**Kick-off: one-hand crimping pliers for wire end ferrules**

Panel builders crimp ferrules all day. They lose time choosing a die or setting for each wire size, and a wrong choice gives a loose wire. We want hand pliers that take the whole range in one opening, with nothing to set between sizes.

**Work**
- Ferrules to DIN 46228, 0.08 to 6 mm²; the largest tube is 3.9 mm across.
- The crimp is square, at least 10 mm long, and passes a pull test at every size.
- Someone who relaxes in mid-squeeze must not be able to take out a half-made crimp. A trapped piece must still come free at any moment.
- The pliers open by themselves.
- Crimp force can be reset for wear with a screwdriver.

**Hand**
- No more than 220 N on the grips for the largest ferrule, measured 32 mm from the grip ends.
- At that place the open handles span no more than 120 mm over the grips.
- No longer than 200 mm and no heavier than 450 g.

**Abuse and life**
- 500 N on the grips does no damage, even with a solid object in the opening.
- 50,000 crimps.
- Dry workshops and building sites, sweaty hands, some dust.

**Business**
- 50,000 pliers a year.
- Works cost below €20, packing excluded. Tooling may be paid for by the volume.

Processes and suppliers are open. Please come back with a layout, the load cases and a verdict on each line above.

**Design reasoning**

Positions are in millimetres from the crimp axis, with y toward the head and the dial facing the viewer.

**1. What the range asks of the opening**

The copper alone, pressed square, is √0.08 = 0.28 mm wide at one end of the range and √6 = 2.4 mm at the other. The opening must also pass a 3.9 mm tube. Two dies with a fixed square nest can't do this: a nest for 6 mm² leaves the small ferrule loose. So four jaws close like an iris.

Each jaw rocks 23° on a pin 8.9 mm from the axis. Its tip swings 2 × 8.9 × sin 11.5° = 3.55 mm, from a corner of the open square to the centre. The square opens to just over 4.5 mm and shuts to about 0.1 mm.

**2. Keeping the corners shut at every size**

All jaws turn by the same angle. Seen from one jaw, the next therefore moves without turning, and each of its points follows a circle whose radius is the pin spacing, 8.9 × √2 = 12.6 mm. I give the die face that radius, so the neighbour's tip runs along it with a 0.08 mm seam. Seven ribs at 1.8 mm pitch grip the tube, and the neighbour's sliding face has matching grooves.

**3. One ring drives four jaws**

A ring between the frame plates carries the four jaw tails in round pockets. It turns 8.5° and needs no axle, since the tails centre it. With 2.9 kN in the toggle (decision 5) on a 32 mm arm, each tail, 14 mm from the axis, gets 2.9 × 32 / (4 × 14) = 1.66 kN. The jaw's levers of 5.2 and about 6 mm turn this into about 1.4 kN on the die face.

**4. A toggle, because a plain lever is too heavy to squeeze**

The ring needs 2.9 kN × 32 mm = 93 N·m. In pliers of the full 200 mm, a plain lever puts the hand about 147 mm from the axis and asks for 630 N.

I use a toggle instead, with a 12.8 mm arm in the moving handle and a 23.6 mm link. At the closing stop the knee stands at 157°, and the link acts only 4.9 mm from the handle's pivot. The hand, 96 mm away, needs 2900 × 4.9 / 96 = 148 N there. The peak comes sooner: with the knee at 147° the link acts at 7.0 mm and has (3.8 − 0.7) / 1.3 = 2.4 kN (decision 5), which asks for 175 N. Taking off 0.5 mm of play leaves 146 N, or an estimated 180 N with friction.

A knee nearer dead centre would be lighter to squeeze. But with the whole stroke moved 12° that way, the toggle would lengthen only 0.6 mm after the empty jaws meet, against 1.0 mm now. Play takes about 0.5 mm of that, so small ferrules would get almost no force.

Handles for the full 200 mm would also cut the force, but they stand 46° apart when open, and 26 mm more length adds 20 mm to the span. That breaks the 120 mm limit, so I stop at 174 mm.

**5. A spring that takes up the difference between sizes**

On 6 mm² the jaws stop early, while the toggle still has 3.8 mm to lengthen before its stop. Something in the load path must give. A coil spring in the 6.3 mm gap (6 mm outside, 2 mm wire) would see 8 × 2900 × 4 / (π × 2³) = 3700 MPa.

A long beam has the room. Two 3 mm spring levers lie in the fixed handle, pinned at its middle and end, and the link's round end bears in their socket. The frame plates are waisted so that they flex too. Together they give about 1.3 mm/kN, so 3.8 mm makes at most 2.9 kN, before play is taken off.

Where the levers are 9.4 mm deep, the bending arm is 27.7 mm: 2900 × 27.7 × 6 / (6 × 9.4²) = 910 MPa. I allow 1020 MPa for direct load and curved edges. At 50 HRC the steel yields near 1500 MPa.

**6. A solid object in the jaws**

On an oversize piece the moving handle's knuckle lands on a lobe of the frame at about 3.7 kN in the link, with lever and frame near 1400 MPa. More squeeze then passes the levers by. With 500 N on the grips the ring is pulled with about 5 kN, which puts 5 × 32 / (4 × 14) = 2.9 kN on each jaw tail. The stresses in jaws, pins and dial under this load have yet to be worked out.

**7. No half-made crimps**

The link carries six teeth, and a pawl turns in the moving handle. The pawl's nose reaches about 1.5 mm inside the crests of the five full teeth, so it can lean and click past but not swing back through. It turns over only beyond either end of the row. Its tail stands between the handles as the release.

Late in a 6 mm² crimp the grips are too close for a finger, and on an oversize piece they come closer still. With the pawl on its last tooth they are about 3 mm apart at 15 mm down the grips, and a slot that ended there would keep out a 3.5 mm screwdriver. The slots therefore run down to 45 mm, where the grips, 6° apart, leave 3 + 30 × sin 6° = 6 mm. A 100 mm blade comes up from the grip ends and pushes the tail toward the head.

**8. Opening and resetting**

The return spring (1 mm wire, 6 mm outside) has a rate of 7.1 N/mm and is stretched 7.1 mm when shut, so it pulls about 50 N. The pawl spring is only 0.5 mm wire, because the return spring must drag the pawl back over the teeth.

The pivot between handle and ring is an eccentric with 0.25 mm throw. Half a turn lengthens the toggle by 0.5 mm. A dial with six notches, locked by an M2.5 screw, holds it.

**9. Plates and plies, for mass and cost**

Frame and handle are pairs of 3 mm plates. At 4 mm they would add some 75 g to the 410 g and break the 450 g limit. The €20 rules out milled bodies and ground jaws. Ring, link and lever are stacks of 2 or 3 mm plies, so their profiles can be punched. One grip moulding fits both handles.

**Making**
- Frame, handle, ring, lever, link and pawl: 42CrMo4, stamped, critical bores reamed, hardened, blackened. Frame and lever need smooth, fine-blanked edges and shot peening, since they bend at every crimp.
- Jaws: 42CrMo4, metal injection moulded with their ribs, hardened to 52 HRC, bores honed.
- Jaw and pawl pins: 42CrMo4, hardened only in the middle so that the ends can be riveted.
- Lever pins: 23MnB4. Rivets: C10C. Both are cold headed and left soft.
- Eccentric and knee pins: 16MnCr5, headed and case hardened; the eccentric's flat is milled.
- Dial: stamped from hard spring strip. Pawl spacers: stamped DC01.
- Springs: coiled from spring wire. Grips: moulded TPE.
- Bought: lock screw, crescent ring, three spring pins.

**Assembly**
1. Rivet jaw pins, lever pins and neck rivet into the rear frame plate. Lay in both levers.
2. Pin the ring plies together and lay the ring in. Drop the four meshed jaws on their pins as one.
3. Pin the link's two plies together, drop its round end into the socket, hook on the return spring, add the front plate and rivet.
4. Rivet the pawl pin and two rivets into the rear handle plate and bring it under the ring arm. Add eccentric pin, pawl between its two spacers, and pawl spring, then the front plate, and rivet.
5. Push in the knee pin from behind and clip it. Fit dial and screw, then press on the grips.
6. Close once on a hard 4.5 mm gauge to preset the springs. Set the dial by pull tests and oil.

**Check against the brief**
- Range in one opening, nothing to set: met, about 0.1 to 4.5 mm.
- Square crimp, 10 mm: met, 11 mm over the outer ribs.
- Pull test: to be tested, the smallest sizes first, since play costs them most.
- Half-made crimps: missed in part. The first tooth catches about a third of the way through a 6 mm² crimp; before that the hand can back off. The ratchet must catch before the jaws touch the 6 mm² tube. To turn over ahead of such early teeth, this pawl would need the handle about 12° further open, which adds 96 × sin 12° = 20 mm to the 110 mm span; it must give way to one that is held clear on the way back and drops in at the open end.
- Release at any moment: to be tested for the push that a loaded pawl needs. The tail can be reached at every tooth, but late in a 6 mm² crimp and on an oversize piece only with a screwdriver, which has at least about 6 mm to enter by (decision 7).
- Opens by itself: to be tested. With dry joints and both springs at their worst length, the estimated reserve is only 1.2 times. The return spring's hook has no stress to spare.
- Force reset: met, six notches over 0.5 mm.
- 220 N: about 180 N estimated, but about 220 N at the dial's last notch, which leaves no margin. Friction and play must be worked out over the whole stroke before release, and the eccentric's throw cut if they confirm it; to be tested.
- 120 mm span: met, at most about 110 mm with play.
- 200 mm: met, 174 mm. 450 g: met, about 410 g.
- 500 N: to be tested. The frame's waist comes to an estimated 1480 MPa against 1500 MPa, the thinnest margin found so far; jaws, pins and dial have yet to be worked out (decision 6). Normal spread in thickness and hardness can use it up, so the waist must be reshaped for less stress, or the lobe must land sooner.
- 50,000 crimps: to be tested; it rests on the edges and peening of lever and frame, and on the return spring's hook, whose fatigue life has to be worked out.
- Workshop use: blackened, oiled steel and TPE grips; to be tested against sweat, and with dust in the jaw seams and joints.
- €20: not costed. Stamped plies, moulded jaws and the shared grip serve it, and suit 50,000 a year; parts, assembly time and tooling have to be priced at that volume.

I have yet to draw the new ratchet; the model below still has the old one. I won't release the pliers without it.

design.py (build123d, millimetres) builds the pieces and their assembly, and ends with product, the parts list, where each made piece names the folder of its shop programs.

FILE: design.py
from math import cos, dist, hypot, radians, sin

from build123d import *


def polar(r, angle, centre=(0, 0)):
    return centre[0] + r * cos(radians(angle)), centre[1] + r * sin(radians(angle))


def on(place, corners):
    """Corners that are given in a placed frame, in the plan."""
    return [(*tuple((place * Pos(x, y)).position)[:2], *r) for x, y, *r in corners]


def about(origin, corners):
    """Corners of the plan, seen from a piece's own origin."""
    return [(x - origin[0], y - origin[1], *r) for x, y, *r in corners]


def barbs(a, b, height):
    """Saw teeth on the edge from a to b, with their ramps toward +x."""
    teeth = [(x + dx, dy, r) for x in BARBS for dx, dy, r in ((0, 0, BARB_R), (0, height, BARB_R), (BARB_L, 0, BLEND))]
    return [(x, a[1] + (b[1] - a[1]) * (x - a[0]) / (b[0] - a[0]) + dy, r) for x, dy, r in teeth]


# The plan: the crimp axis is its origin, the head points to +y, the dial is on the +z side.
# Corners are (x, y) or (x, y, radius). The pose is the one in which the empty jaws have just met.
AXIS_HEIGHT = 152.6
UPRIGHT = Pos(0, 0, AXIS_HEIGHT) * Rot(90, 0, 0)

# Layers. Ring, link and spring lever are stacks of thin plies.
PLATE_T, GAP = 3, 6.3  # frame and handle plates, and the room between them
RING_T, LEVER_T, LINK_T, PAWL_T = 2, 3, 3, 4
PAWL_SPACER_D, PAWL_SPACER_T = 7, 1
FACE, STACK_T = GAP / 2 + PLATE_T, 3 * RING_T
FIT, PLAY, LOOSE = 0.04, 0.1, 0.2  # clearance in a honed bore, in a reamed one, and at a stamped edge
EDGE, BLEND = 0.3, 1.2  # the chamfer of pins, and the radius in stamped corners

# Shoulder pins: head, ends, shoulder. The shoulder spaces the plates; riveting swells the ends to fill their holes.
JAW_BORE, PAWL_BORE, HEAD_H = 5, 4, 0.4
RIVET, JAW_PIN = (3.5, 3, 3.9), (4, 3.6, JAW_BORE - FIT)
PAWL_PIN, LEVER_PIN = (3.5, 3, PAWL_BORE - PLAY), (5.6, 5, 5.6)

# Head and jaws. A jaw's origin is its tip, and its pin lies on +x.
# The square opens to 4.5 and takes DIN 46228 ferrules of 0.08 to 6 mm2, whose largest tube is 3.9 across.
HEAD_R, JAW_PIN_R, SEAM_ANGLE, SEAM = 21, 8.9, -58, 0.04
JAW_ANGLES = [-9 + 90 * k for k in range(4)]
JAW_PINS = [polar(JAW_PIN_R, a) for a in JAW_ANGLES]
WINDOW_WAIST, WINDOW_POINT = (3.75, -3, 5), (11, 40.5, 1)  # radius, angle from a jaw pin, rounding
NOSE = [(-2, 0), (2, -4.7), (3.5, -4.7), (4.2, 3.7)]  # before its die face and sliding face are cut
JAW_BOSS_R, TAIL_ARM, TAIL_D, JAW_SWING = 4, 5.2, 5.7, 23
JAW_BODY = [NOSE[0], (2, -5.3), (5, -7.3, 1), (7.6, -6.5, 2), polar(JAW_BOSS_R, -68, (JAW_PIN_R, 0)), (JAW_PIN_R, 3.8), NOSE[-1]]
TAIL = polar(TAIL_ARM, -JAW_SWING / 2, (JAW_PIN_R, 0))
# Between the noses' straight ends each die face is the arc on which the next jaw's tip travels,
# and the sliding face meshes with its ribs: the corners of the square stay shut at every size
DIE_R, DIE_W, RIBS, RIB_PITCH, RIB_DEPTH, RIB_CREST, RIB_FLANK = hypot(JAW_PIN_R, JAW_PIN_R), 12, 7, 1.8, 0.4, 0.2, 0.3

# Toggle. From the jaws' meeting to the pawl's release it lengthens by 0.9, of which 0.5 takes up play.
# A jaw gets 0.4 kN on the smallest ferrule and 1.4 kN on 6 mm2, for about 180 N on the grips.
DRIVE, KNEE, ANCHOR, LINK_BOSS_R = (-20, -25), (-13, -36), (18.8, -35), 5.2
SOCKET, BALL_R, LINK_PIN = (9, -44.5), 3.7, (-5, -9)
LINK_BELLY = [(2.5, -10.5, 2), (21, -10.5)]  # from the knee
LINK_BACK = [(21, -5.9), (14.7, -6.3, 5), polar(LINK_BOSS_R, 48)]
DRIVE_HOLE, DRIVE_FLAT, DRIVE_PROUD, KNEE_HOLE, KNEE_PROUD = 6, 2.5, 3, 5.6, 2
CAM_HOLE, THROW, DRIVE_REAR, KNEE_HEAD_D, KNEE_HEAD_H = 7, 0.25, 1.5, 8, 1.8
JOURNAL_D, CAM_D = DRIVE_HOLE - 0.12, CAM_HOLE - 0.12  # their bores are reamed before the quench
CLIP_D, CLIP_T, CLIP_GROOVE, CLIP_MOUTH, CLIP_ANGLE = 7.4, 0.64, 4.9, 130, 15  # crescent ring for a 7/32 in shaft

# Dial: half a turn of the eccentric lengthens the toggle by twice the throw, to take up tolerance and wear.
DIAL_D, DIAL_T, NOTCHES, NOTCH_STEP, NOTCH_D = 14.5, 1.5, 6, 36, 2.9
SCREW_R, SCREW_ANGLE, CAM_ANGLE, DIAL_SWING = 7.8, -26, -50, NOTCH_STEP * (NOTCHES - 1)
SCREW_D, SCREW_L, SCREW_PITCH, SCREW_HEAD_D, SCREW_HEAD_H, RECESS = 2.5, 4, 0.45, 5, 2.1, (3, 0.8)  # ISO 7045
SCREW, CAM = polar(SCREW_R, SCREW_ANGLE, DRIVE), polar(THROW, CAM_ANGLE, DRIVE)

# Ring: it has no axle, and rides on the four jaw tails, which bed in round pockets.
RING_R, LUG_EYE, LUG_HOLE = 20.9, (-6.9, -25.7), 2.4
RING_BORE_R, RING_BOSS_R, STACK_PIN_D = 13.2, 6.8, 2.5
# A pocket lies midway on its tail's slight rise, and lags it by an angle that puts the clearance on the idle side.
POCKET_D, POCKET_OUT, POCKET_LAG = 6, 0.03, 0.45
RING_PINS = [polar(17, 32 + turn) for turn in (0, 180)]
RING_ARM = [(-20.5, -1), (-21, -13, 20), polar(RING_BOSS_R, 165, CAM), polar(RING_BOSS_R, -35, CAM), (-8.5, -22.3, 9), (1, -20.7)]
RING_LUG = [(-15, -28), (-5, -28, 2.5), (0.8, -19.5), (-15, -19.5)]

# Ratchet: the pawl is too long to swing through the teeth, and turns over only past either end of the row.
# Empty, it first holds with the square at 2.2, and lets go 2 degrees of the knee before the closing stop.
FULL_TEETH, SECOND_TOOTH, TOOTH_STEP, TOOTH_LEAN = 5, 240.7, 5.8, 2.1  # angles about the knee
CRESTS = [SECOND_TOOTH + TOOTH_STEP * k for k in range(FULL_TEETH)]
CREST_R, ROOT_R, RELIEF_R, CREST_ROUND, ROOT_ROUND = 19.4, 18, 16.6, 0.3, 0.55
# The first tooth is low, so that it catches soon after the pawl has turned over
FIRST_TOOTH = [(*polar(RELIEF_R, 230.5), 1), (*polar(18.8, 234.6), CREST_ROUND), (*polar(17.8, 237.4), ROOT_ROUND)]
PAWL_ANGLE, PAWL_PULL, PAWL_TILT, PAWL_BOSS_R, PAWL_EYE_R, PAWL_HOLE = 262, 254, 30, 3.5, 7, 2.5
PAWL = polar(23, PAWL_ANGLE, KNEE)
PAWL_EYE, PAWL_ANCHOR = polar(PAWL_EYE_R, PAWL_PULL + PAWL_TILT, PAWL), polar(27, PAWL_PULL, PAWL)
PAWL_NOSE = [(0, 1.7), (-6.9, 0, 0.5), (0, -1.7)]
PAWL_TAIL = [(0, 1.5), (6, 1.8, 3), (13.2, -1, 1.8), (13.2, -3.7, 1.5), (1, -4.6)]

# Closing stop: the ring's boss lands in a cradle on the link's horn, on the side where the dial shifts it least.
KNEE_SHUT, CRADLE_R, CRADLE_ANGLE, HORN = 14, 12, 40, [(-15.4, 7), (-14.6, -3.5, 6)]
CRADLE = on(Rot(0, 0, KNEE_SHUT), about(KNEE, [polar(CRADLE_R - RING_BOSS_R, CRADLE_ANGLE, CAM)]))[0]

# Grips: x runs down the inner edge from the mouth, y across to the back.
FIXED_GRIP = Pos(4.2, -56.3) * Rot(0, 0, -90 + 12.6)
MOVING_GRIP = Pos(-8.6, -59.5) * Rot(0, 0, -90 - 8.4) * Rot(180, 0, 0)
GRIP_START, GRIP_STEP, GRIP_WIDTHS = -13, 14, [29.2, 24.2, 21.1, 19.6, 18.8, 17, 15, 14.6, 16.2]
GRIP_L, END_SLANT, END_R, INNER_R, BACK_R = 92.8, 14, 2.8, 3.3, 4.2
BEAD_X, BEAD_SLANT, BEAD_L, BEAD_W, BEAD_R = 2.8, 24, 29.7, 4.4, 2
GRIP_T, GRIP_TAPER, BEAD_T, END_CROWN, BEAD_CROWN = 18.8, 0.01, 20, 30, 200
SLOT_W, SLOT_L, PINCH = 7, 45, 0.2  # the slot for pawl, link and a screwdriver to the pawl's tail, and the squeeze on each side of the steel
TANG = [(-15, 22), (42, 16.3), (68, 13), (92, 12), (89.5, 2.5), (-15, 1.6)]  # the steel inside a grip
LAND, GRIP_RIB, RIB_START = 1.5, 1.5, 15
RIB_EDGE = [(-15, 20), (43, 15.9), (68, 12.6), (88.6, 11.7), (88.6, 2.9), (43, 2.4), (-15, 1.9)]
BARBS, BARB_L, BARB_H, BARB_R = [74, 78.5, 83], 3, 0.6, 0.25  # on both edges of the steel; they bite into the grip

# Spring lever, along the fixed grip. Lever and frame together give 1.3 mm and carry 350 MPa for each kN in the link, which is 2.9 kN
# on 6 mm2. On a piece that is too large the frame's lobe stops the handle at 3.7 kN and about 1400 MPa; both yield at 1500.
LEVER = [(-16.5, 2), (-16.5, 8.8, 5), (-12.2, 14.2, 5), (-5.5, 14.2, 4), (0, 8.2, 8), (18, 12.2, 150), (43, 15.9, 25), (76, 9.6, 15), (82, 12, 4),
         (88.2, 11.6, 3.5), (88.2, 3, 3.5), (82, 2.8, 10), (76, 4, 15), (56, 3.9, 150), (43, 3.1, 40), (26, 4.4, 150), (6, 2.7, 15), (-8, -3.1)]
# The socket's lips stand 6.5 apart and keep the link's ball in, so the ring's stop ends the handle's opening too.
SOCKET_MOUTH, LIP_R = [(0, 0), polar(12, 125), polar(16, 155), polar(14, 226)], 0.8
SOCKET_LAG = polar(LOOSE / 2 - 0.01, 160)  # the socket's clearance lies on its idle side
FULCRUM, TAIL_PIN = (43, 9.2), (83.5, 7.4)
LEVER_PINS = on(FIXED_GRIP, [FULCRUM, TAIL_PIN])

# Plates
STEM = [(*TANG[0], 20), *[(*p, 50) for p in TANG[1:3]], *barbs(*TANG[2:4], BARB_H), (*TANG[3], 3), (*TANG[4], 3), *barbs(*TANG[4:], -BARB_H)[::-1]]
WAIST = [(72.8, 2.4, 3), (66, 5.2, 20), (53, 4.5, 40), (43, 1.7, 14), (29, 7.7, 70), (9, 11.2, 8), (3, 1.7, 3), (-1, 1.7, 2)]  # it springs with the lever
FRAME = [(HEAD_R, 0), *on(FIXED_GRIP, STEM + WAIST), (-0.4, -52, 7.5), (-0.6, -40.4, 7), (9.4, -37, 2.5),
         (10.3, -21, 5), (7.7, -17.6, 2), (2, -20.5, 14), (-HEAD_R, -20.5, 19.5), (-HEAD_R, 0)]
HANDLE_TOP_R = 8.3
KNUCKLE = (-4.5, -38.2, 9)
HANDLE = [polar(HANDLE_TOP_R, 180, DRIVE), *on(MOVING_GRIP, STEM + [(10, 1.8, 50), (-11, 2.1, 10)]), KNUCKLE, polar(HANDLE_TOP_R, 24, DRIVE)]
HANDLE_RIVETS = [PAWL_ANCHOR, *on(MOVING_GRIP, [TAIL_PIN])]

# Extension springs: wire, outside diameter, coils, free length. Each hooks through an eye and round a rivet.
RETURN_SPRING = 1, 6, 11.25, 22
PAWL_SPRING = 0.5, 5.4, 11.25, 15  # light, so that the return spring drags the pawl back over the teeth
HOOK_START, HOOK_END = 0.5, 2.3  # from the middle of the eye, and past that of the rivet
RETURN_L, PAWL_SPRING_L = (round(dist(*ends) - HOOK_START + HOOK_END, 1) for ends in ((LUG_EYE, ANCHOR), (PAWL_EYE, PAWL_ANCHOR)))

# Travel, in degrees. The handle swings 25 out, and 11 in when empty or 15 on a 6 mm2 ferrule, which stops the ring early.
RING_SWING, RING_ON_FERRULE, FLEX_EMPTY, FLEX_ON_FERRULE, SCREW_OUT = 8.5, 4.9, -1.61, -5.49, 3600
PAWL_TRAIL, PAWL_RIDE, PAWL_LIFT = -72, 12, 15


def outline(corners):
    """A face through corners (x, y) or (x, y, radius)."""
    with BuildSketch(mode=Mode.PRIVATE) as face:
        with BuildLine():
            FilletPolyline([c[:2] for c in corners], radius=[(*c, 0)[2] for c in corners], close=True)
        make_face()
    return face.sketch


def blend(sketch, radius=BLEND):
    """Rounds every corner of a sketch that is still sharp."""
    def sharp(vertex):
        a, b = (e % t for e in sketch.edges() for t in (0, 1) if (e @ t - Vector(vertex)).length < 1e-4)
        return a.cross(b).length > 0.25
    fillet(sketch.vertices().filter_by(sharp), radius)


def make_frame_plate():
    with BuildPart() as plate:
        with BuildSketch():
            with BuildLine():
                FilletPolyline([c[:2] for c in FRAME], radius=[c[2] for c in FRAME[1:-1]])
                CenterArc((0, 0), HEAD_R, 0, 180)
            make_face()
            add(outline([(*polar(r, a + turn), f) for a in JAW_ANGLES for r, turn, f in (WINDOW_WAIST, WINDOW_POINT)]), mode=Mode.SUBTRACT)
            for d, places in (JAW_PIN[1], JAW_PINS), (RIVET[1], [ANCHOR]), (LEVER_PIN[1], LEVER_PINS):
                with Locations(places):
                    Circle(d / 2, mode=Mode.SUBTRACT)
        extrude(amount=PLATE_T)
    return plate.part


def make_handle_plate():
    with BuildPart() as plate:
        with BuildSketch():
            add(outline(about(DRIVE, HANDLE)))
            Circle(HANDLE_TOP_R)
            for d, places in (DRIVE_HOLE, [DRIVE]), (KNEE_HOLE, [KNEE]), (SCREW_D, [SCREW]), (PAWL_PIN[1], [PAWL]), (RIVET[1], HANDLE_RIVETS):
                with Locations(about(DRIVE, places)):
                    Circle(d / 2, mode=Mode.SUBTRACT)
        extrude(amount=PLATE_T)
    return plate.part


def make_ring_plate(lug=False):
    with BuildPart() as ring:
        with BuildSketch() as plan:
            Circle(RING_R)
            add(outline(RING_ARM))
            with Locations(CAM):
                Circle(RING_BOSS_R)
                Circle(CAM_HOLE / 2, mode=Mode.SUBTRACT)
            if lug:
                add(outline(RING_LUG))
                with Locations(LUG_EYE):
                    Circle(LUG_HOLE / 2, mode=Mode.SUBTRACT)
            blend(plan)
            Circle(RING_BORE_R, mode=Mode.SUBTRACT)
            with Locations([Rot(0, 0, a - POCKET_LAG) * Pos(TAIL) * Pos(POCKET_OUT, 0) for a in JAW_ANGLES]):
                Circle(POCKET_D / 2, mode=Mode.SUBTRACT)
            blend(plan, 0.5)
            with Locations(RING_PINS):
                Circle(STACK_PIN_D / 2, mode=Mode.SUBTRACT)
        extrude(amount=RING_T)
    return ring.part


def make_ring_middle_plate():
    return make_ring_plate(lug=True)


def ribbed_drum(crest):
    """The die's section, turned about the centre of its arc."""
    rib = (RIB_DEPTH, -crest / 2 - RIB_FLANK), (0, -crest / 2), (0, crest / 2), (RIB_DEPTH, crest / 2 + RIB_FLANK)
    ribs = [(DIE_R - depth, RIB_PITCH * (k - (RIBS - 1) / 2) + z) for k in range(RIBS) for depth, z in rib][1:-1]
    with BuildPart(mode=Mode.PRIVATE) as drum:
        with BuildSketch(Plane.XZ):
            Polygon((0, ribs[0][1]), *ribs, (0, ribs[-1][1]), align=None)
        revolve(axis=Axis.Z)
    return Rot(0, 0, -90) * drum.part


def make_jaw(bore=JAW_BORE):
    die, sliding = ribbed_drum(RIB_CREST), ribbed_drum(RIB_CREST + LOOSE)
    end = (RIB_PITCH * (RIBS - 1) + RIB_CREST) / 2
    with BuildPart() as jaw:
        extrude(outline(NOSE), DIE_W / 2, both=True)
        extrude(outline(JAW_BODY), STACK_T / 2, both=True)
        add(Pos(polar(DIE_R + SEAM, -45)) * die, mode=Mode.INTERSECT)
        with BuildSketch(Plane.XY.offset(end), Plane.XY.offset(-DIE_W / 2)):
            add(outline(NOSE))
            add(outline(on(Rot(0, 0, SEAM_ANGLE), [(SEAM, SEAM), (DIE_R, SEAM), (SEAM, DIE_R)])), mode=Mode.INTERSECT)
        extrude(amount=DIE_W / 2 - end)
        add(Pos(polar(DIE_R - SEAM, -135)) * sliding, mode=Mode.SUBTRACT)
        with BuildSketch() as plan:
            with Locations((JAW_PIN_R, 0)):
                Circle(JAW_BOSS_R)
            with Locations(TAIL):
                Circle(TAIL_D / 2)
            blend(plan, 1)
        extrude(amount=STACK_T / 2, both=True)
        with Locations((JAW_PIN_R, 0)):
            Hole(bore / 2)
    return jaw.part


def make_spring_lever():
    with BuildPart() as lever:
        with BuildSketch() as plan:
            add(outline(about(SOCKET, on(FIXED_GRIP, LEVER))))
            with Locations(SOCKET_LAG):
                Circle(BALL_R + LOOSE / 2, mode=Mode.SUBTRACT)
            add(outline(SOCKET_MOUTH), mode=Mode.SUBTRACT)
            blend(plan, LIP_R)
            with Locations(about(SOCKET, LEVER_PINS)):
                Circle(LEVER_PIN[2] / 2, mode=Mode.SUBTRACT)
        extrude(amount=LEVER_T)
    return lever.part


def make_link():
    ball = about(KNEE, [SOCKET])[0]
    teeth = [corner for a in CRESTS for corner in ((*polar(CREST_R, a), CREST_ROUND), (*polar(ROOT_R, a + TOOTH_LEAN), ROOT_ROUND))]
    with BuildPart() as link:
        with BuildSketch() as plan:
            add(outline([(0, 0), *HORN, *FIRST_TOOTH, *teeth[:-1], (*polar(RELIEF_R, CRESTS[-1] + 4), 1), *LINK_BELLY, ball, *LINK_BACK]))
            with Locations(CRADLE):
                Circle(CRADLE_R, mode=Mode.SUBTRACT)
            Circle(LINK_BOSS_R)
            with Locations(ball):
                Circle(BALL_R)
            blend(plan)
            Circle(KNEE_HOLE / 2, mode=Mode.SUBTRACT)
            with Locations(LINK_PIN):
                Circle(STACK_PIN_D / 2, mode=Mode.SUBTRACT)
        extrude(amount=LINK_T)
    return link.part


def make_pawl():
    eye = about(PAWL, [PAWL_EYE])[0]
    with BuildPart() as pawl:
        with BuildSketch() as plan:
            Circle(PAWL_BOSS_R)
            add(outline(on(Rot(0, 0, PAWL_ANGLE + PAWL_TILT), PAWL_NOSE)))
            add(outline(PAWL_TAIL))
            SlotArc(Edge.make_line((0, 0), eye), 2 * PAWL_BOSS_R - 1)
            blend(plan, 0.6)
            Circle(PAWL_BORE / 2, mode=Mode.SUBTRACT)
            with Locations(eye):
                Circle(PAWL_HOLE / 2, mode=Mode.SUBTRACT)
        extrude(amount=PAWL_T)
    return pawl.part


def make_dial():
    with BuildPart() as dial:
        with BuildSketch() as plan:
            Circle(DIAL_D / 2)
            with PolarLocations(SCREW_R, NOTCHES, SCREW_ANGLE - CAM_ANGLE, NOTCHES * NOTCH_STEP):
                Circle(NOTCH_D / 2, mode=Mode.SUBTRACT)
            blend(plan, 0.6)
            with BuildSketch(mode=Mode.SUBTRACT):
                Circle(DRIVE_HOLE / 2)
                with Locations((0, DRIVE_FLAT + PLAY / 2)):
                    Rectangle(DRIVE_HOLE, DRIVE_HOLE, align=(Align.CENTER, Align.MIN), mode=Mode.SUBTRACT)
        extrude(amount=DIAL_T)
    return dial.part


def make_pawl_spacer():
    with BuildPart() as spacer:
        with BuildSketch():
            Circle(PAWL_SPACER_D / 2)
            Circle((PAWL_BORE + PLAY) / 2, mode=Mode.SUBTRACT)
        extrude(amount=PAWL_SPACER_T)
    return spacer.part


def make_shoulder_pin(head, ends, shoulder):
    with BuildPart() as pin:
        Cylinder(shoulder / 2, GAP)
        Cylinder(ends / 2, 2 * FACE)
        with BuildSketch(Plane.XY.offset(FACE)):
            Circle(head / 2)
        extrude(amount=HEAD_H)
        fillet(pin.edges().sort_by(Axis.Z)[-1], HEAD_H / 2)
        mirror(about=Plane.XY)
    return pin.part


def make_rivet():
    return make_shoulder_pin(*RIVET)


def make_jaw_pin():
    return make_shoulder_pin(*JAW_PIN)


def make_pawl_pin():
    return make_shoulder_pin(*PAWL_PIN)


def make_lever_pin():
    return make_shoulder_pin(*LEVER_PIN)


def make_eccentric_pin():
    with BuildPart() as pin:
        with BuildSketch(Plane.XY.offset(-FACE - DRIVE_REAR)):
            Circle(JOURNAL_D / 2)
        extrude(amount=DRIVE_REAR + 2 * FACE + DRIVE_PROUD)
        chamfer(pin.edges().filter_by(GeomType.CIRCLE), EDGE)
        with Locations((THROW, 0)):
            Cylinder(CAM_D / 2, STACK_T)
        with Locations((0, DRIVE_FLAT, FACE)):
            Box(DRIVE_HOLE, DRIVE_HOLE, DRIVE_PROUD, align=(Align.CENTER, Align.MIN, Align.MIN), mode=Mode.SUBTRACT)
    return pin.part


def make_knee_pin():
    with BuildPart() as pin:
        with BuildSketch(Plane.XY.offset(-FACE)):
            Circle((KNEE_HOLE - PLAY) / 2)
        extrude(amount=2 * FACE + KNEE_PROUD)
        with BuildSketch(Plane.XY.offset(-FACE)):
            Circle(KNEE_HEAD_D / 2)
        extrude(amount=-KNEE_HEAD_H)
        chamfer(pin.edges().group_by(Axis.Z)[0] + pin.edges().group_by(Axis.Z)[-1], EDGE)
        with BuildSketch(Plane.XY.offset(FACE + LOOSE)):
            Circle(KNEE_HOLE)
            Circle(CLIP_GROOVE / 2, mode=Mode.SUBTRACT)
        extrude(amount=CLIP_T + PLAY, mode=Mode.SUBTRACT)
    return pin.part

def grip_section(width, thickness):
    """Flat sides, a crowned back and a nearly flat inner edge."""
    side = [(0.3, thickness / 2, INNER_R), (width - 0.9, thickness / 2, BACK_R)]
    return outline([(-0.05, 0, 40), *side, (width + 0.1, 0, 16), *[(y, -z, r) for y, z, r in reversed(side)]])


def across(x, slant=0):
    return Plane((x, 0, 0), x_dir=polar(1, slant + 90), z_dir=polar(1, slant))

def make_grip_bore():
    """Narrow lands and ribs grip each plate; the drafted channel between the lands clears the rivets."""
    def inset(by):
        return outline([(x, y - by) for x, y in TANG[:4]] + [(x, y + by) for x, y in TANG[4:]])
    with BuildPart() as channel:
        extrude(Pos(0, 0, FACE - PINCH) * inset(LAND), PLATE_T)
        split(bisect_by=Plane((GRIP_L, 0, FACE + HEAD_H + PLAY), z_dir=(GRIP_TAPER, 0, 1)), keep=Keep.BOTTOM)
        split(bisect_by=across(TAIL_PIN[0] + LEVER_PIN[0] / 2 + 1), keep=Keep.BOTTOM)
    with BuildPart() as bore:
        extrude(inset(PINCH), FACE - PINCH)
        with Locations((RIB_START, 0, GAP / 2 + PINCH)):
            Box(GRIP_L, BEAD_L, GRIP_RIB, align=(Align.MIN, Align.MIN, Align.MAX), mode=Mode.SUBTRACT)
        extrude(outline(RIB_EDGE), FACE - PINCH)
        add(channel.part)
        mirror(about=Plane.XY)
        Box(2 * SLOT_L, SLOT_W, SLOT_W)
    return bore.part


def crown(plane, radius):
    """A barrel that touches the plane: an end that is trimmed to it has draft to both sides."""
    with BuildPart(mode=Mode.PRIVATE) as barrel:
        with BuildSketch(Plane(plane.origin, x_dir=plane.z_dir, z_dir=plane.x_dir)):
            SlotCenterPoint((-radius * 5, 0), (-radius, 0), 2 * abs(radius))
        extrude(amount=GRIP_L, both=True)
    return barrel.part


def make_grip():
    mouth = across(BEAD_X, BEAD_SLANT)
    with BuildPart() as bead:
        extrude(mouth.offset(BEAD_W / 2) * grip_section(BEAD_L, BEAD_T), -2 * BEAD_W)
        add(crown(mouth.offset(-BEAD_W / 2), -BEAD_CROWN), mode=Mode.INTERSECT)
        fillet([e for f in bead.faces().sort_by(SortBy.AREA)[-2:] for e in f.edges()], BEAD_R)
    with BuildPart() as grip:
        for k, width in enumerate(GRIP_WIDTHS):
            with BuildSketch(across(GRIP_START + k * GRIP_STEP)):
                add(grip_section(width, GRIP_T - GRIP_TAPER * k * GRIP_STEP))
        loft()
        split(bisect_by=mouth)
        add(crown(across(GRIP_L, -END_SLANT), END_CROWN), mode=Mode.INTERSECT)
        fillet(grip.faces().sort_by(Axis.X)[-1].edges(), END_R)
        add(bead.part)
        add(make_grip_bore(), mode=Mode.SUBTRACT)
    return grip.part


def make_spring(wire, outer, length):
    with BuildPart() as spring:
        with BuildSketch():
            Circle(outer / 2)
            Circle(outer / 2 - wire, mode=Mode.SUBTRACT)
        extrude(amount=length)
    return spring.part


def make_return_spring():
    return make_spring(*RETURN_SPRING[:2], RETURN_L)


def make_pawl_spring():
    return make_spring(*PAWL_SPRING[:2], PAWL_SPRING_L)


def make_crescent_ring():
    with BuildPart() as clip:
        with BuildSketch():
            Circle(CLIP_D / 2)
            Circle(CLIP_GROOVE / 2, mode=Mode.SUBTRACT)
            Polygon((0, 0), polar(CLIP_D, -CLIP_MOUTH / 2), (CLIP_D, 0), polar(CLIP_D, CLIP_MOUTH / 2), align=None, mode=Mode.SUBTRACT)
        extrude(amount=CLIP_T)
    return clip.part


def make_spring_pin(d, length):
    with BuildPart() as pin:
        with BuildSketch():
            Circle(d / 2)
            Circle(0.3 * d, mode=Mode.SUBTRACT)
            Rectangle(d, 0.1 * d, align=(Align.MIN, Align.CENTER), mode=Mode.SUBTRACT)
        extrude(amount=length)
    return pin.part


def make_lock_screw():
    with BuildPart() as screw:
        Cylinder(SCREW_HEAD_D / 2, SCREW_HEAD_H, align=(Align.CENTER, Align.CENTER, Align.MIN))
        fillet(screw.edges().sort_by(Axis.Z)[-1], SCREW_HEAD_H / 2)
        Cylinder(SCREW_D / 2, SCREW_L, align=(Align.CENTER, Align.CENTER, Align.MAX))
        for turn in 0, 90:
            with BuildSketch(Plane.XY.offset(SCREW_HEAD_H)):
                Rectangle(*RECESS, rotation=turn)
            extrude(amount=-0.6 * SCREW_HEAD_H, taper=10, mode=Mode.SUBTRACT)
    return screw.part


def at(point=(0, 0), z=0, turn=0):
    return UPRIGHT * Pos(*point, z) * Rot(0, 0, turn)


def between(a, b):
    way = (Vector(b) - Vector(a)).normalized()
    return UPRIGHT * Plane(Vector(a) + way * HOOK_START, x_dir=(0, 0, 1), z_dir=way).location


if __name__ == "__main__":
    frame, handle, ring, jaw, lever, grip = make_frame_plate(), make_handle_plate(), make_ring_plate(), make_jaw(), make_spring_lever(), make_grip()
    jaw_pin, rivet, lever_pin, stack_pin = make_jaw_pin(), make_rivet(), make_lever_pin(), make_spring_pin(STACK_PIN_D, STACK_T)
    link, pawl_spacer = make_link(), make_pawl_spacer()
    assembly = Compound(children=[
        *[at(z=z) * frame for z in (-FACE, GAP / 2)],  # Frame plate
        *[at(p) * jaw_pin for p in JAW_PINS],  # Jaw pin
        *[at(turn=a) * jaw for a in JAW_ANGLES],  # Jaw
        *[at(z=z) * ring for z in (-STACK_T / 2, RING_T / 2)],  # Ring plate
        at(z=-RING_T / 2) * make_ring_middle_plate(),  # Ring middle plate-1
        *[at(p, -STACK_T / 2) * stack_pin for p in RING_PINS],  # Ring pin
        *[at(SOCKET, z) * lever for z in (-LEVER_T, 0)],  # Spring lever
        *[at(p) * lever_pin for p in LEVER_PINS],  # Lever pin
        *[at(p) * rivet for p in [ANCHOR, *HANDLE_RIVETS]],  # Rivet
        *[at(DRIVE, z) * handle for z in (-FACE, GAP / 2)],  # Handle plate
        at(DRIVE, 0, CAM_ANGLE) * make_eccentric_pin(),  # Eccentric pin-1
        at(DRIVE, FACE, CAM_ANGLE) * make_dial(),  # Dial-1
        at(SCREW, FACE + DIAL_T, 20) * make_lock_screw(),  # Lock screw-1
        *[at(KNEE, z) * link for z in (-LINK_T, 0)],  # Link
        at(KNEE, -LINK_T) * Pos(LINK_PIN) * stack_pin,  # Link pin-1
        at(KNEE, -LOOSE) * make_knee_pin(),  # Knee pin-1
        at(KNEE, FACE, CLIP_ANGLE) * make_crescent_ring(),  # Crescent ring-1
        at(PAWL) * make_pawl_pin(),  # Pawl pin-1
        at(PAWL, -PAWL_T / 2) * make_pawl(),  # Pawl-1
        *[at(PAWL, z) * pawl_spacer for z in (-GAP / 2, GAP / 2 - PAWL_SPACER_T)],  # Pawl spacer
        between(LUG_EYE, ANCHOR) * make_return_spring(),  # Return spring-1
        between(PAWL_EYE, PAWL_ANCHOR) * make_pawl_spring(),  # Pawl spring-1
        *[UPRIGHT * place * grip for place in (FIXED_GRIP, MOVING_GRIP)],  # Grip
    ])

    def spot(point):
        return tuple(at(point).position)

    def hinge(name, on, moves, point, **more):
        return {"name": name, "type": "hinge", "on": on, "moves": moves, "at": spot(point), "axis": FRONT, **more}

    def copies(name, *numbers):
        return [f"{name}-{n}" for n in numbers]

    def put(names, way=None, travel=25):
        return {"put": names, "from": way or FRONT, "travel": travel}

    def made(name, material, finish="blackened steel", **more):
        return {name: {"folder": name.lower().replace(" ", "_"), "material": material, "finish": finish, **more}}

    FRONT, REAR = (0, -1, 0), (0, 1, 0)
    ALLOY, CASE = "alloy steel 42CrMo4", "case-hardening steel 16MnCr5"
    tails = [on(Rot(0, 0, a), [TAIL])[0] for a in JAW_ANGLES]
    frame_pins, handle_pins = copies("Jaw pin", 1, 2, 3, 4) + copies("Lever pin", 1, 2) + ["Rivet-1"], copies("Rivet", 2, 3) + ["Pawl pin-1"]
    product = {
        "name": "Self-adjusting ferrule crimping pliers, square crimp, 0.08 to 6 mm2",
        "yearly": 50000,
        "stands": False,
        "pieces": {
            **made("Frame plate", ALLOY), **made("Handle plate", ALLOY), **made("Spring lever", ALLOY), **made("Jaw", ALLOY),
            **made("Ring plate", ALLOY), **made("Ring middle plate", ALLOY), **made("Link", ALLOY), **made("Pawl", ALLOY),
            **made("Eccentric pin", CASE), **made("Knee pin", CASE), **made("Jaw pin", ALLOY, set=True), **made("Pawl pin", ALLOY, set=True),
            **made("Rivet", "cold-heading steel C10C", set=True), **made("Lever pin", "bolt steel 23MnB4", set=True),
            **made("Dial", "spring steel"), **made("Pawl spacer", "steel DC01"),
            **made("Return spring", "spring steel"), **made("Pawl spring", "spring steel"),  # dark from stress relieving, not coated
            **made("Grip", "TPE", "#d0381e plastic"),
            "Lock screw": {"bought": f"ISO7045 M{SCREW_D}x{SCREW_L}", "finish": "blackened steel"},  # class 8.8 with a locking patch
            "Crescent ring": {"bought": "crescent retaining ring for a 7/32 in shaft", "material": "spring steel", "finish": "blackened steel", "flexible": True},
            **{name: {"bought": f"spring pin ISO 8752 {STACK_PIN_D} x {STACK_T}", "material": "spring steel", "finish": "blackened steel"}
               for name in ("Ring pin", "Link pin")},
        },
        "bodies": {
            "frame": copies("Frame plate", 1, 2),
            "ring": copies("Ring plate", 1, 2) + ["Ring middle plate-1"] + copies("Ring pin", 1, 2),
            **{f"jaw {n}": [f"Jaw-{n}"] for n in (1, 2, 3, 4)},
            "handle": copies("Handle plate", 1, 2) + copies("Rivet", 2, 3) + copies("Pawl spacer", 1, 2)
            + ["Knee pin-1", "Crescent ring-1", "Pawl pin-1", "Pawl spring-1", "Grip-2"],
            "dial": ["Eccentric pin-1", "Dial-1"],
            "screw": ["Lock screw-1"],
            "link": copies("Link", 1, 2) + ["Link pin-1"],
            "pawl": ["Pawl-1"],
            "lever 1": ["Spring lever-1"],
            "lever 2": ["Spring lever-2"],
        },
        "joins": [
            *[[pin, plate, "stake"] for pin in frame_pins for plate in copies("Frame plate", 1, 2)],
            *[[pin, lever, "stake"] for pin in copies("Lever pin", 1, 2) for lever in copies("Spring lever", 1, 2)],
            *[[pin, plate, "stake"] for pin in handle_pins for plate in copies("Handle plate", 1, 2)],
            # Spring pins are drawn as fitted; free, they are 0.3 to 0.4 larger than their holes
            *[[pin, plate, "press"] for pin in copies("Ring pin", 1, 2) for plate in copies("Ring plate", 1, 2) + ["Ring middle plate-1"]],
            *[["Link pin-1", ply, "press"] for ply in copies("Link", 1, 2)],
            ["Crescent ring-1", "Knee pin-1", "snap"],
            *[[plate, "Grip-1", "press"] for plate in copies("Frame plate", 1, 2)],
            *[[plate, "Grip-2", "press"] for plate in copies("Handle plate", 1, 2)],
        ],
        "joints": [
            # The ring has no axle: the four jaw tails centre it
            hinge("ring", "frame", "ring", (0, 0), range=[0, RING_SWING], after={"dial": 0, "flex": 0, "pawl": PAWL_LIFT}),
            hinge("handle", "ring", "dial", CAM),
            hinge("dial", "dial", "handle", DRIVE, range=[0, DIAL_SWING], holds_by=["Lock screw-1", "Dial-1"], after={"lock screw": SCREW_OUT, "ring": RING_SWING, "flex": 0}),
            {**hinge("lock screw", "handle", "screw", SCREW, range=[0, SCREW_OUT]), "type": "screw", "pitch": SCREW_PITCH, "comes_out": True},
            hinge("knee", "handle", "link", KNEE, holds_by=["Pawl-1", "Link-1"]),
            hinge("pawl", "handle", "pawl", PAWL, range=[PAWL_TRAIL, PAWL_LIFT], after={"dial": 0, "ring": RING_SWING, "flex": 0}),
            *[hinge(name, "frame", f"lever {n}", LEVER_PINS[0], range=[FLEX_ON_FERRULE, 0], flexes=f"Spring lever-{n}",
                    after={"dial": 0, "ring": RING_ON_FERRULE, "pawl": PAWL_TRAIL}) for n, name in ((1, "flex"), (2, "flex 2"))],
            *[hinge(f"jaw {n}", "frame", f"jaw {n}", p) for n, p in enumerate(JAW_PINS, 1)],
        ],
        "stops": [
            {"joint": "ring", "at": RING_SWING, "between": ["Jaw-1", "Frame plate-2"]},
            {"joint": "ring", "at": 0, "between": ["Jaw-1", "Jaw-2"]},
            {"joint": "flex", "at": FLEX_ON_FERRULE, "between": ["Link-1", "Ring middle plate-1"]},
        ],
        "loops": [
            *[{"between": ["link", f"lever {n}"], "at": spot(SOCKET), "axis": FRONT} for n in (1, 2)],
            *[{"between": ["ring", f"jaw {n}"], "type": "slot", "at": spot(p), "axis": FRONT, "along": (p[0], 0, p[1])} for n, p in enumerate(tails, 1)],
        ],
        "springs": [
            {"copy": "Return spring-1", "from": ["ring", spot(LUG_EYE)], "to": ["frame", spot(ANCHOR)]},
            {"copy": "Pawl spring-1", "from": ["pawl", spot(PAWL_EYE)], "to": ["handle", spot(PAWL_ANCHOR)]},
        ],
        # The tool is built up flat in a nest. The shoulder pins are riveted into the rear plates first, and into the front ones when these are on.
        "order": [
            {"put": ["Frame plate-1"]}, put(frame_pins), put(["Spring lever-1"]), put(["Spring lever-2"]),
            {"group": "ring", "steps": [{"put": ["Ring plate-1"]}, put(["Ring middle plate-1"]), put(["Ring plate-2"]), put(copies("Ring pin", 1, 2))]},
            put(["@ring"]), {"group": "iris", "steps": [{"put": ["Jaw-1"]}, *[put([f"Jaw-{n}"], (p[0], 0, p[1]), 10) for n, p in enumerate(JAW_PINS[1:], 2)]]}, put(["@iris"]),
            {"group": "link", "steps": [{"put": ["Link-1"]}, put(["Link-2"]), put(["Link pin-1"])]},
            put(["@link"]), put(["Return spring-1"]), put(["Frame plate-2"]),
            {"group": "handle", "steps": [{"put": ["Handle plate-1"]}, put(handle_pins)]},
            put(["@handle"], REAR), put(["Eccentric pin-1"]), put(["Pawl spacer-1"]), put(["Pawl-1"]), put(["Pawl spring-1"]), put(["Pawl spacer-2"]),
            put(["Handle plate-2"]), put(["Knee pin-1"], REAR),
            put(["Crescent ring-1"], (-cos(radians(CLIP_ANGLE)), 0, -sin(radians(CLIP_ANGLE))), 8), put(["Dial-1"]), put(["Lock screw-1"]),
            *[put([f"Grip-{n}"], tuple(Plane(UPRIGHT * place).x_dir), 105) for n, place in enumerate((FIXED_GRIP, MOVING_GRIP), 1)],
        ],
        "spec": {"size": [175, 77, 20], "grams": 410, "loads": [{"joint": "handle", "newtons": 500}]},
        "show": [{"move": {"dial": 0, "ring": ring, "flex": flex, "pawl": pawl}, "seconds": seconds} for ring, flex, pawl, seconds in [
            (0, FLEX_EMPTY / 4, PAWL_RIDE, 0.3), (0, FLEX_EMPTY, PAWL_RIDE, 0.5), (0, FLEX_EMPTY, -PAWL_TILT, 0.3),
            (0, 0.6 * FLEX_EMPTY, -PAWL_TILT, 0.2), (0, 0, PAWL_TRAIL, 0.3), (RING_SWING, 0, PAWL_TRAIL, 1.1), (RING_SWING, 0, -PAWL_TILT, 0.5),
            (7, 0, -PAWL_TILT, 0.3), (4.4, 0, PAWL_RIDE, 0.5), (3.5, 0, PAWL_RIDE, 0.2), (3.8, 0, -5, 0.15),
            (3, 0, PAWL_RIDE, 0.2), (1.9, 0, PAWL_RIDE, 0.2), (2.2, 0, 0, 0.15), (1.4, 0, PAWL_RIDE, 0.2), (0.7, 0, PAWL_RIDE, 0.2), (1, 0, 0, 0.15),
            (0.3, 0, PAWL_RIDE, 0.2), (0, -0.1, PAWL_RIDE, 0.1), (0, 0, 0, 0.15)]],
    }
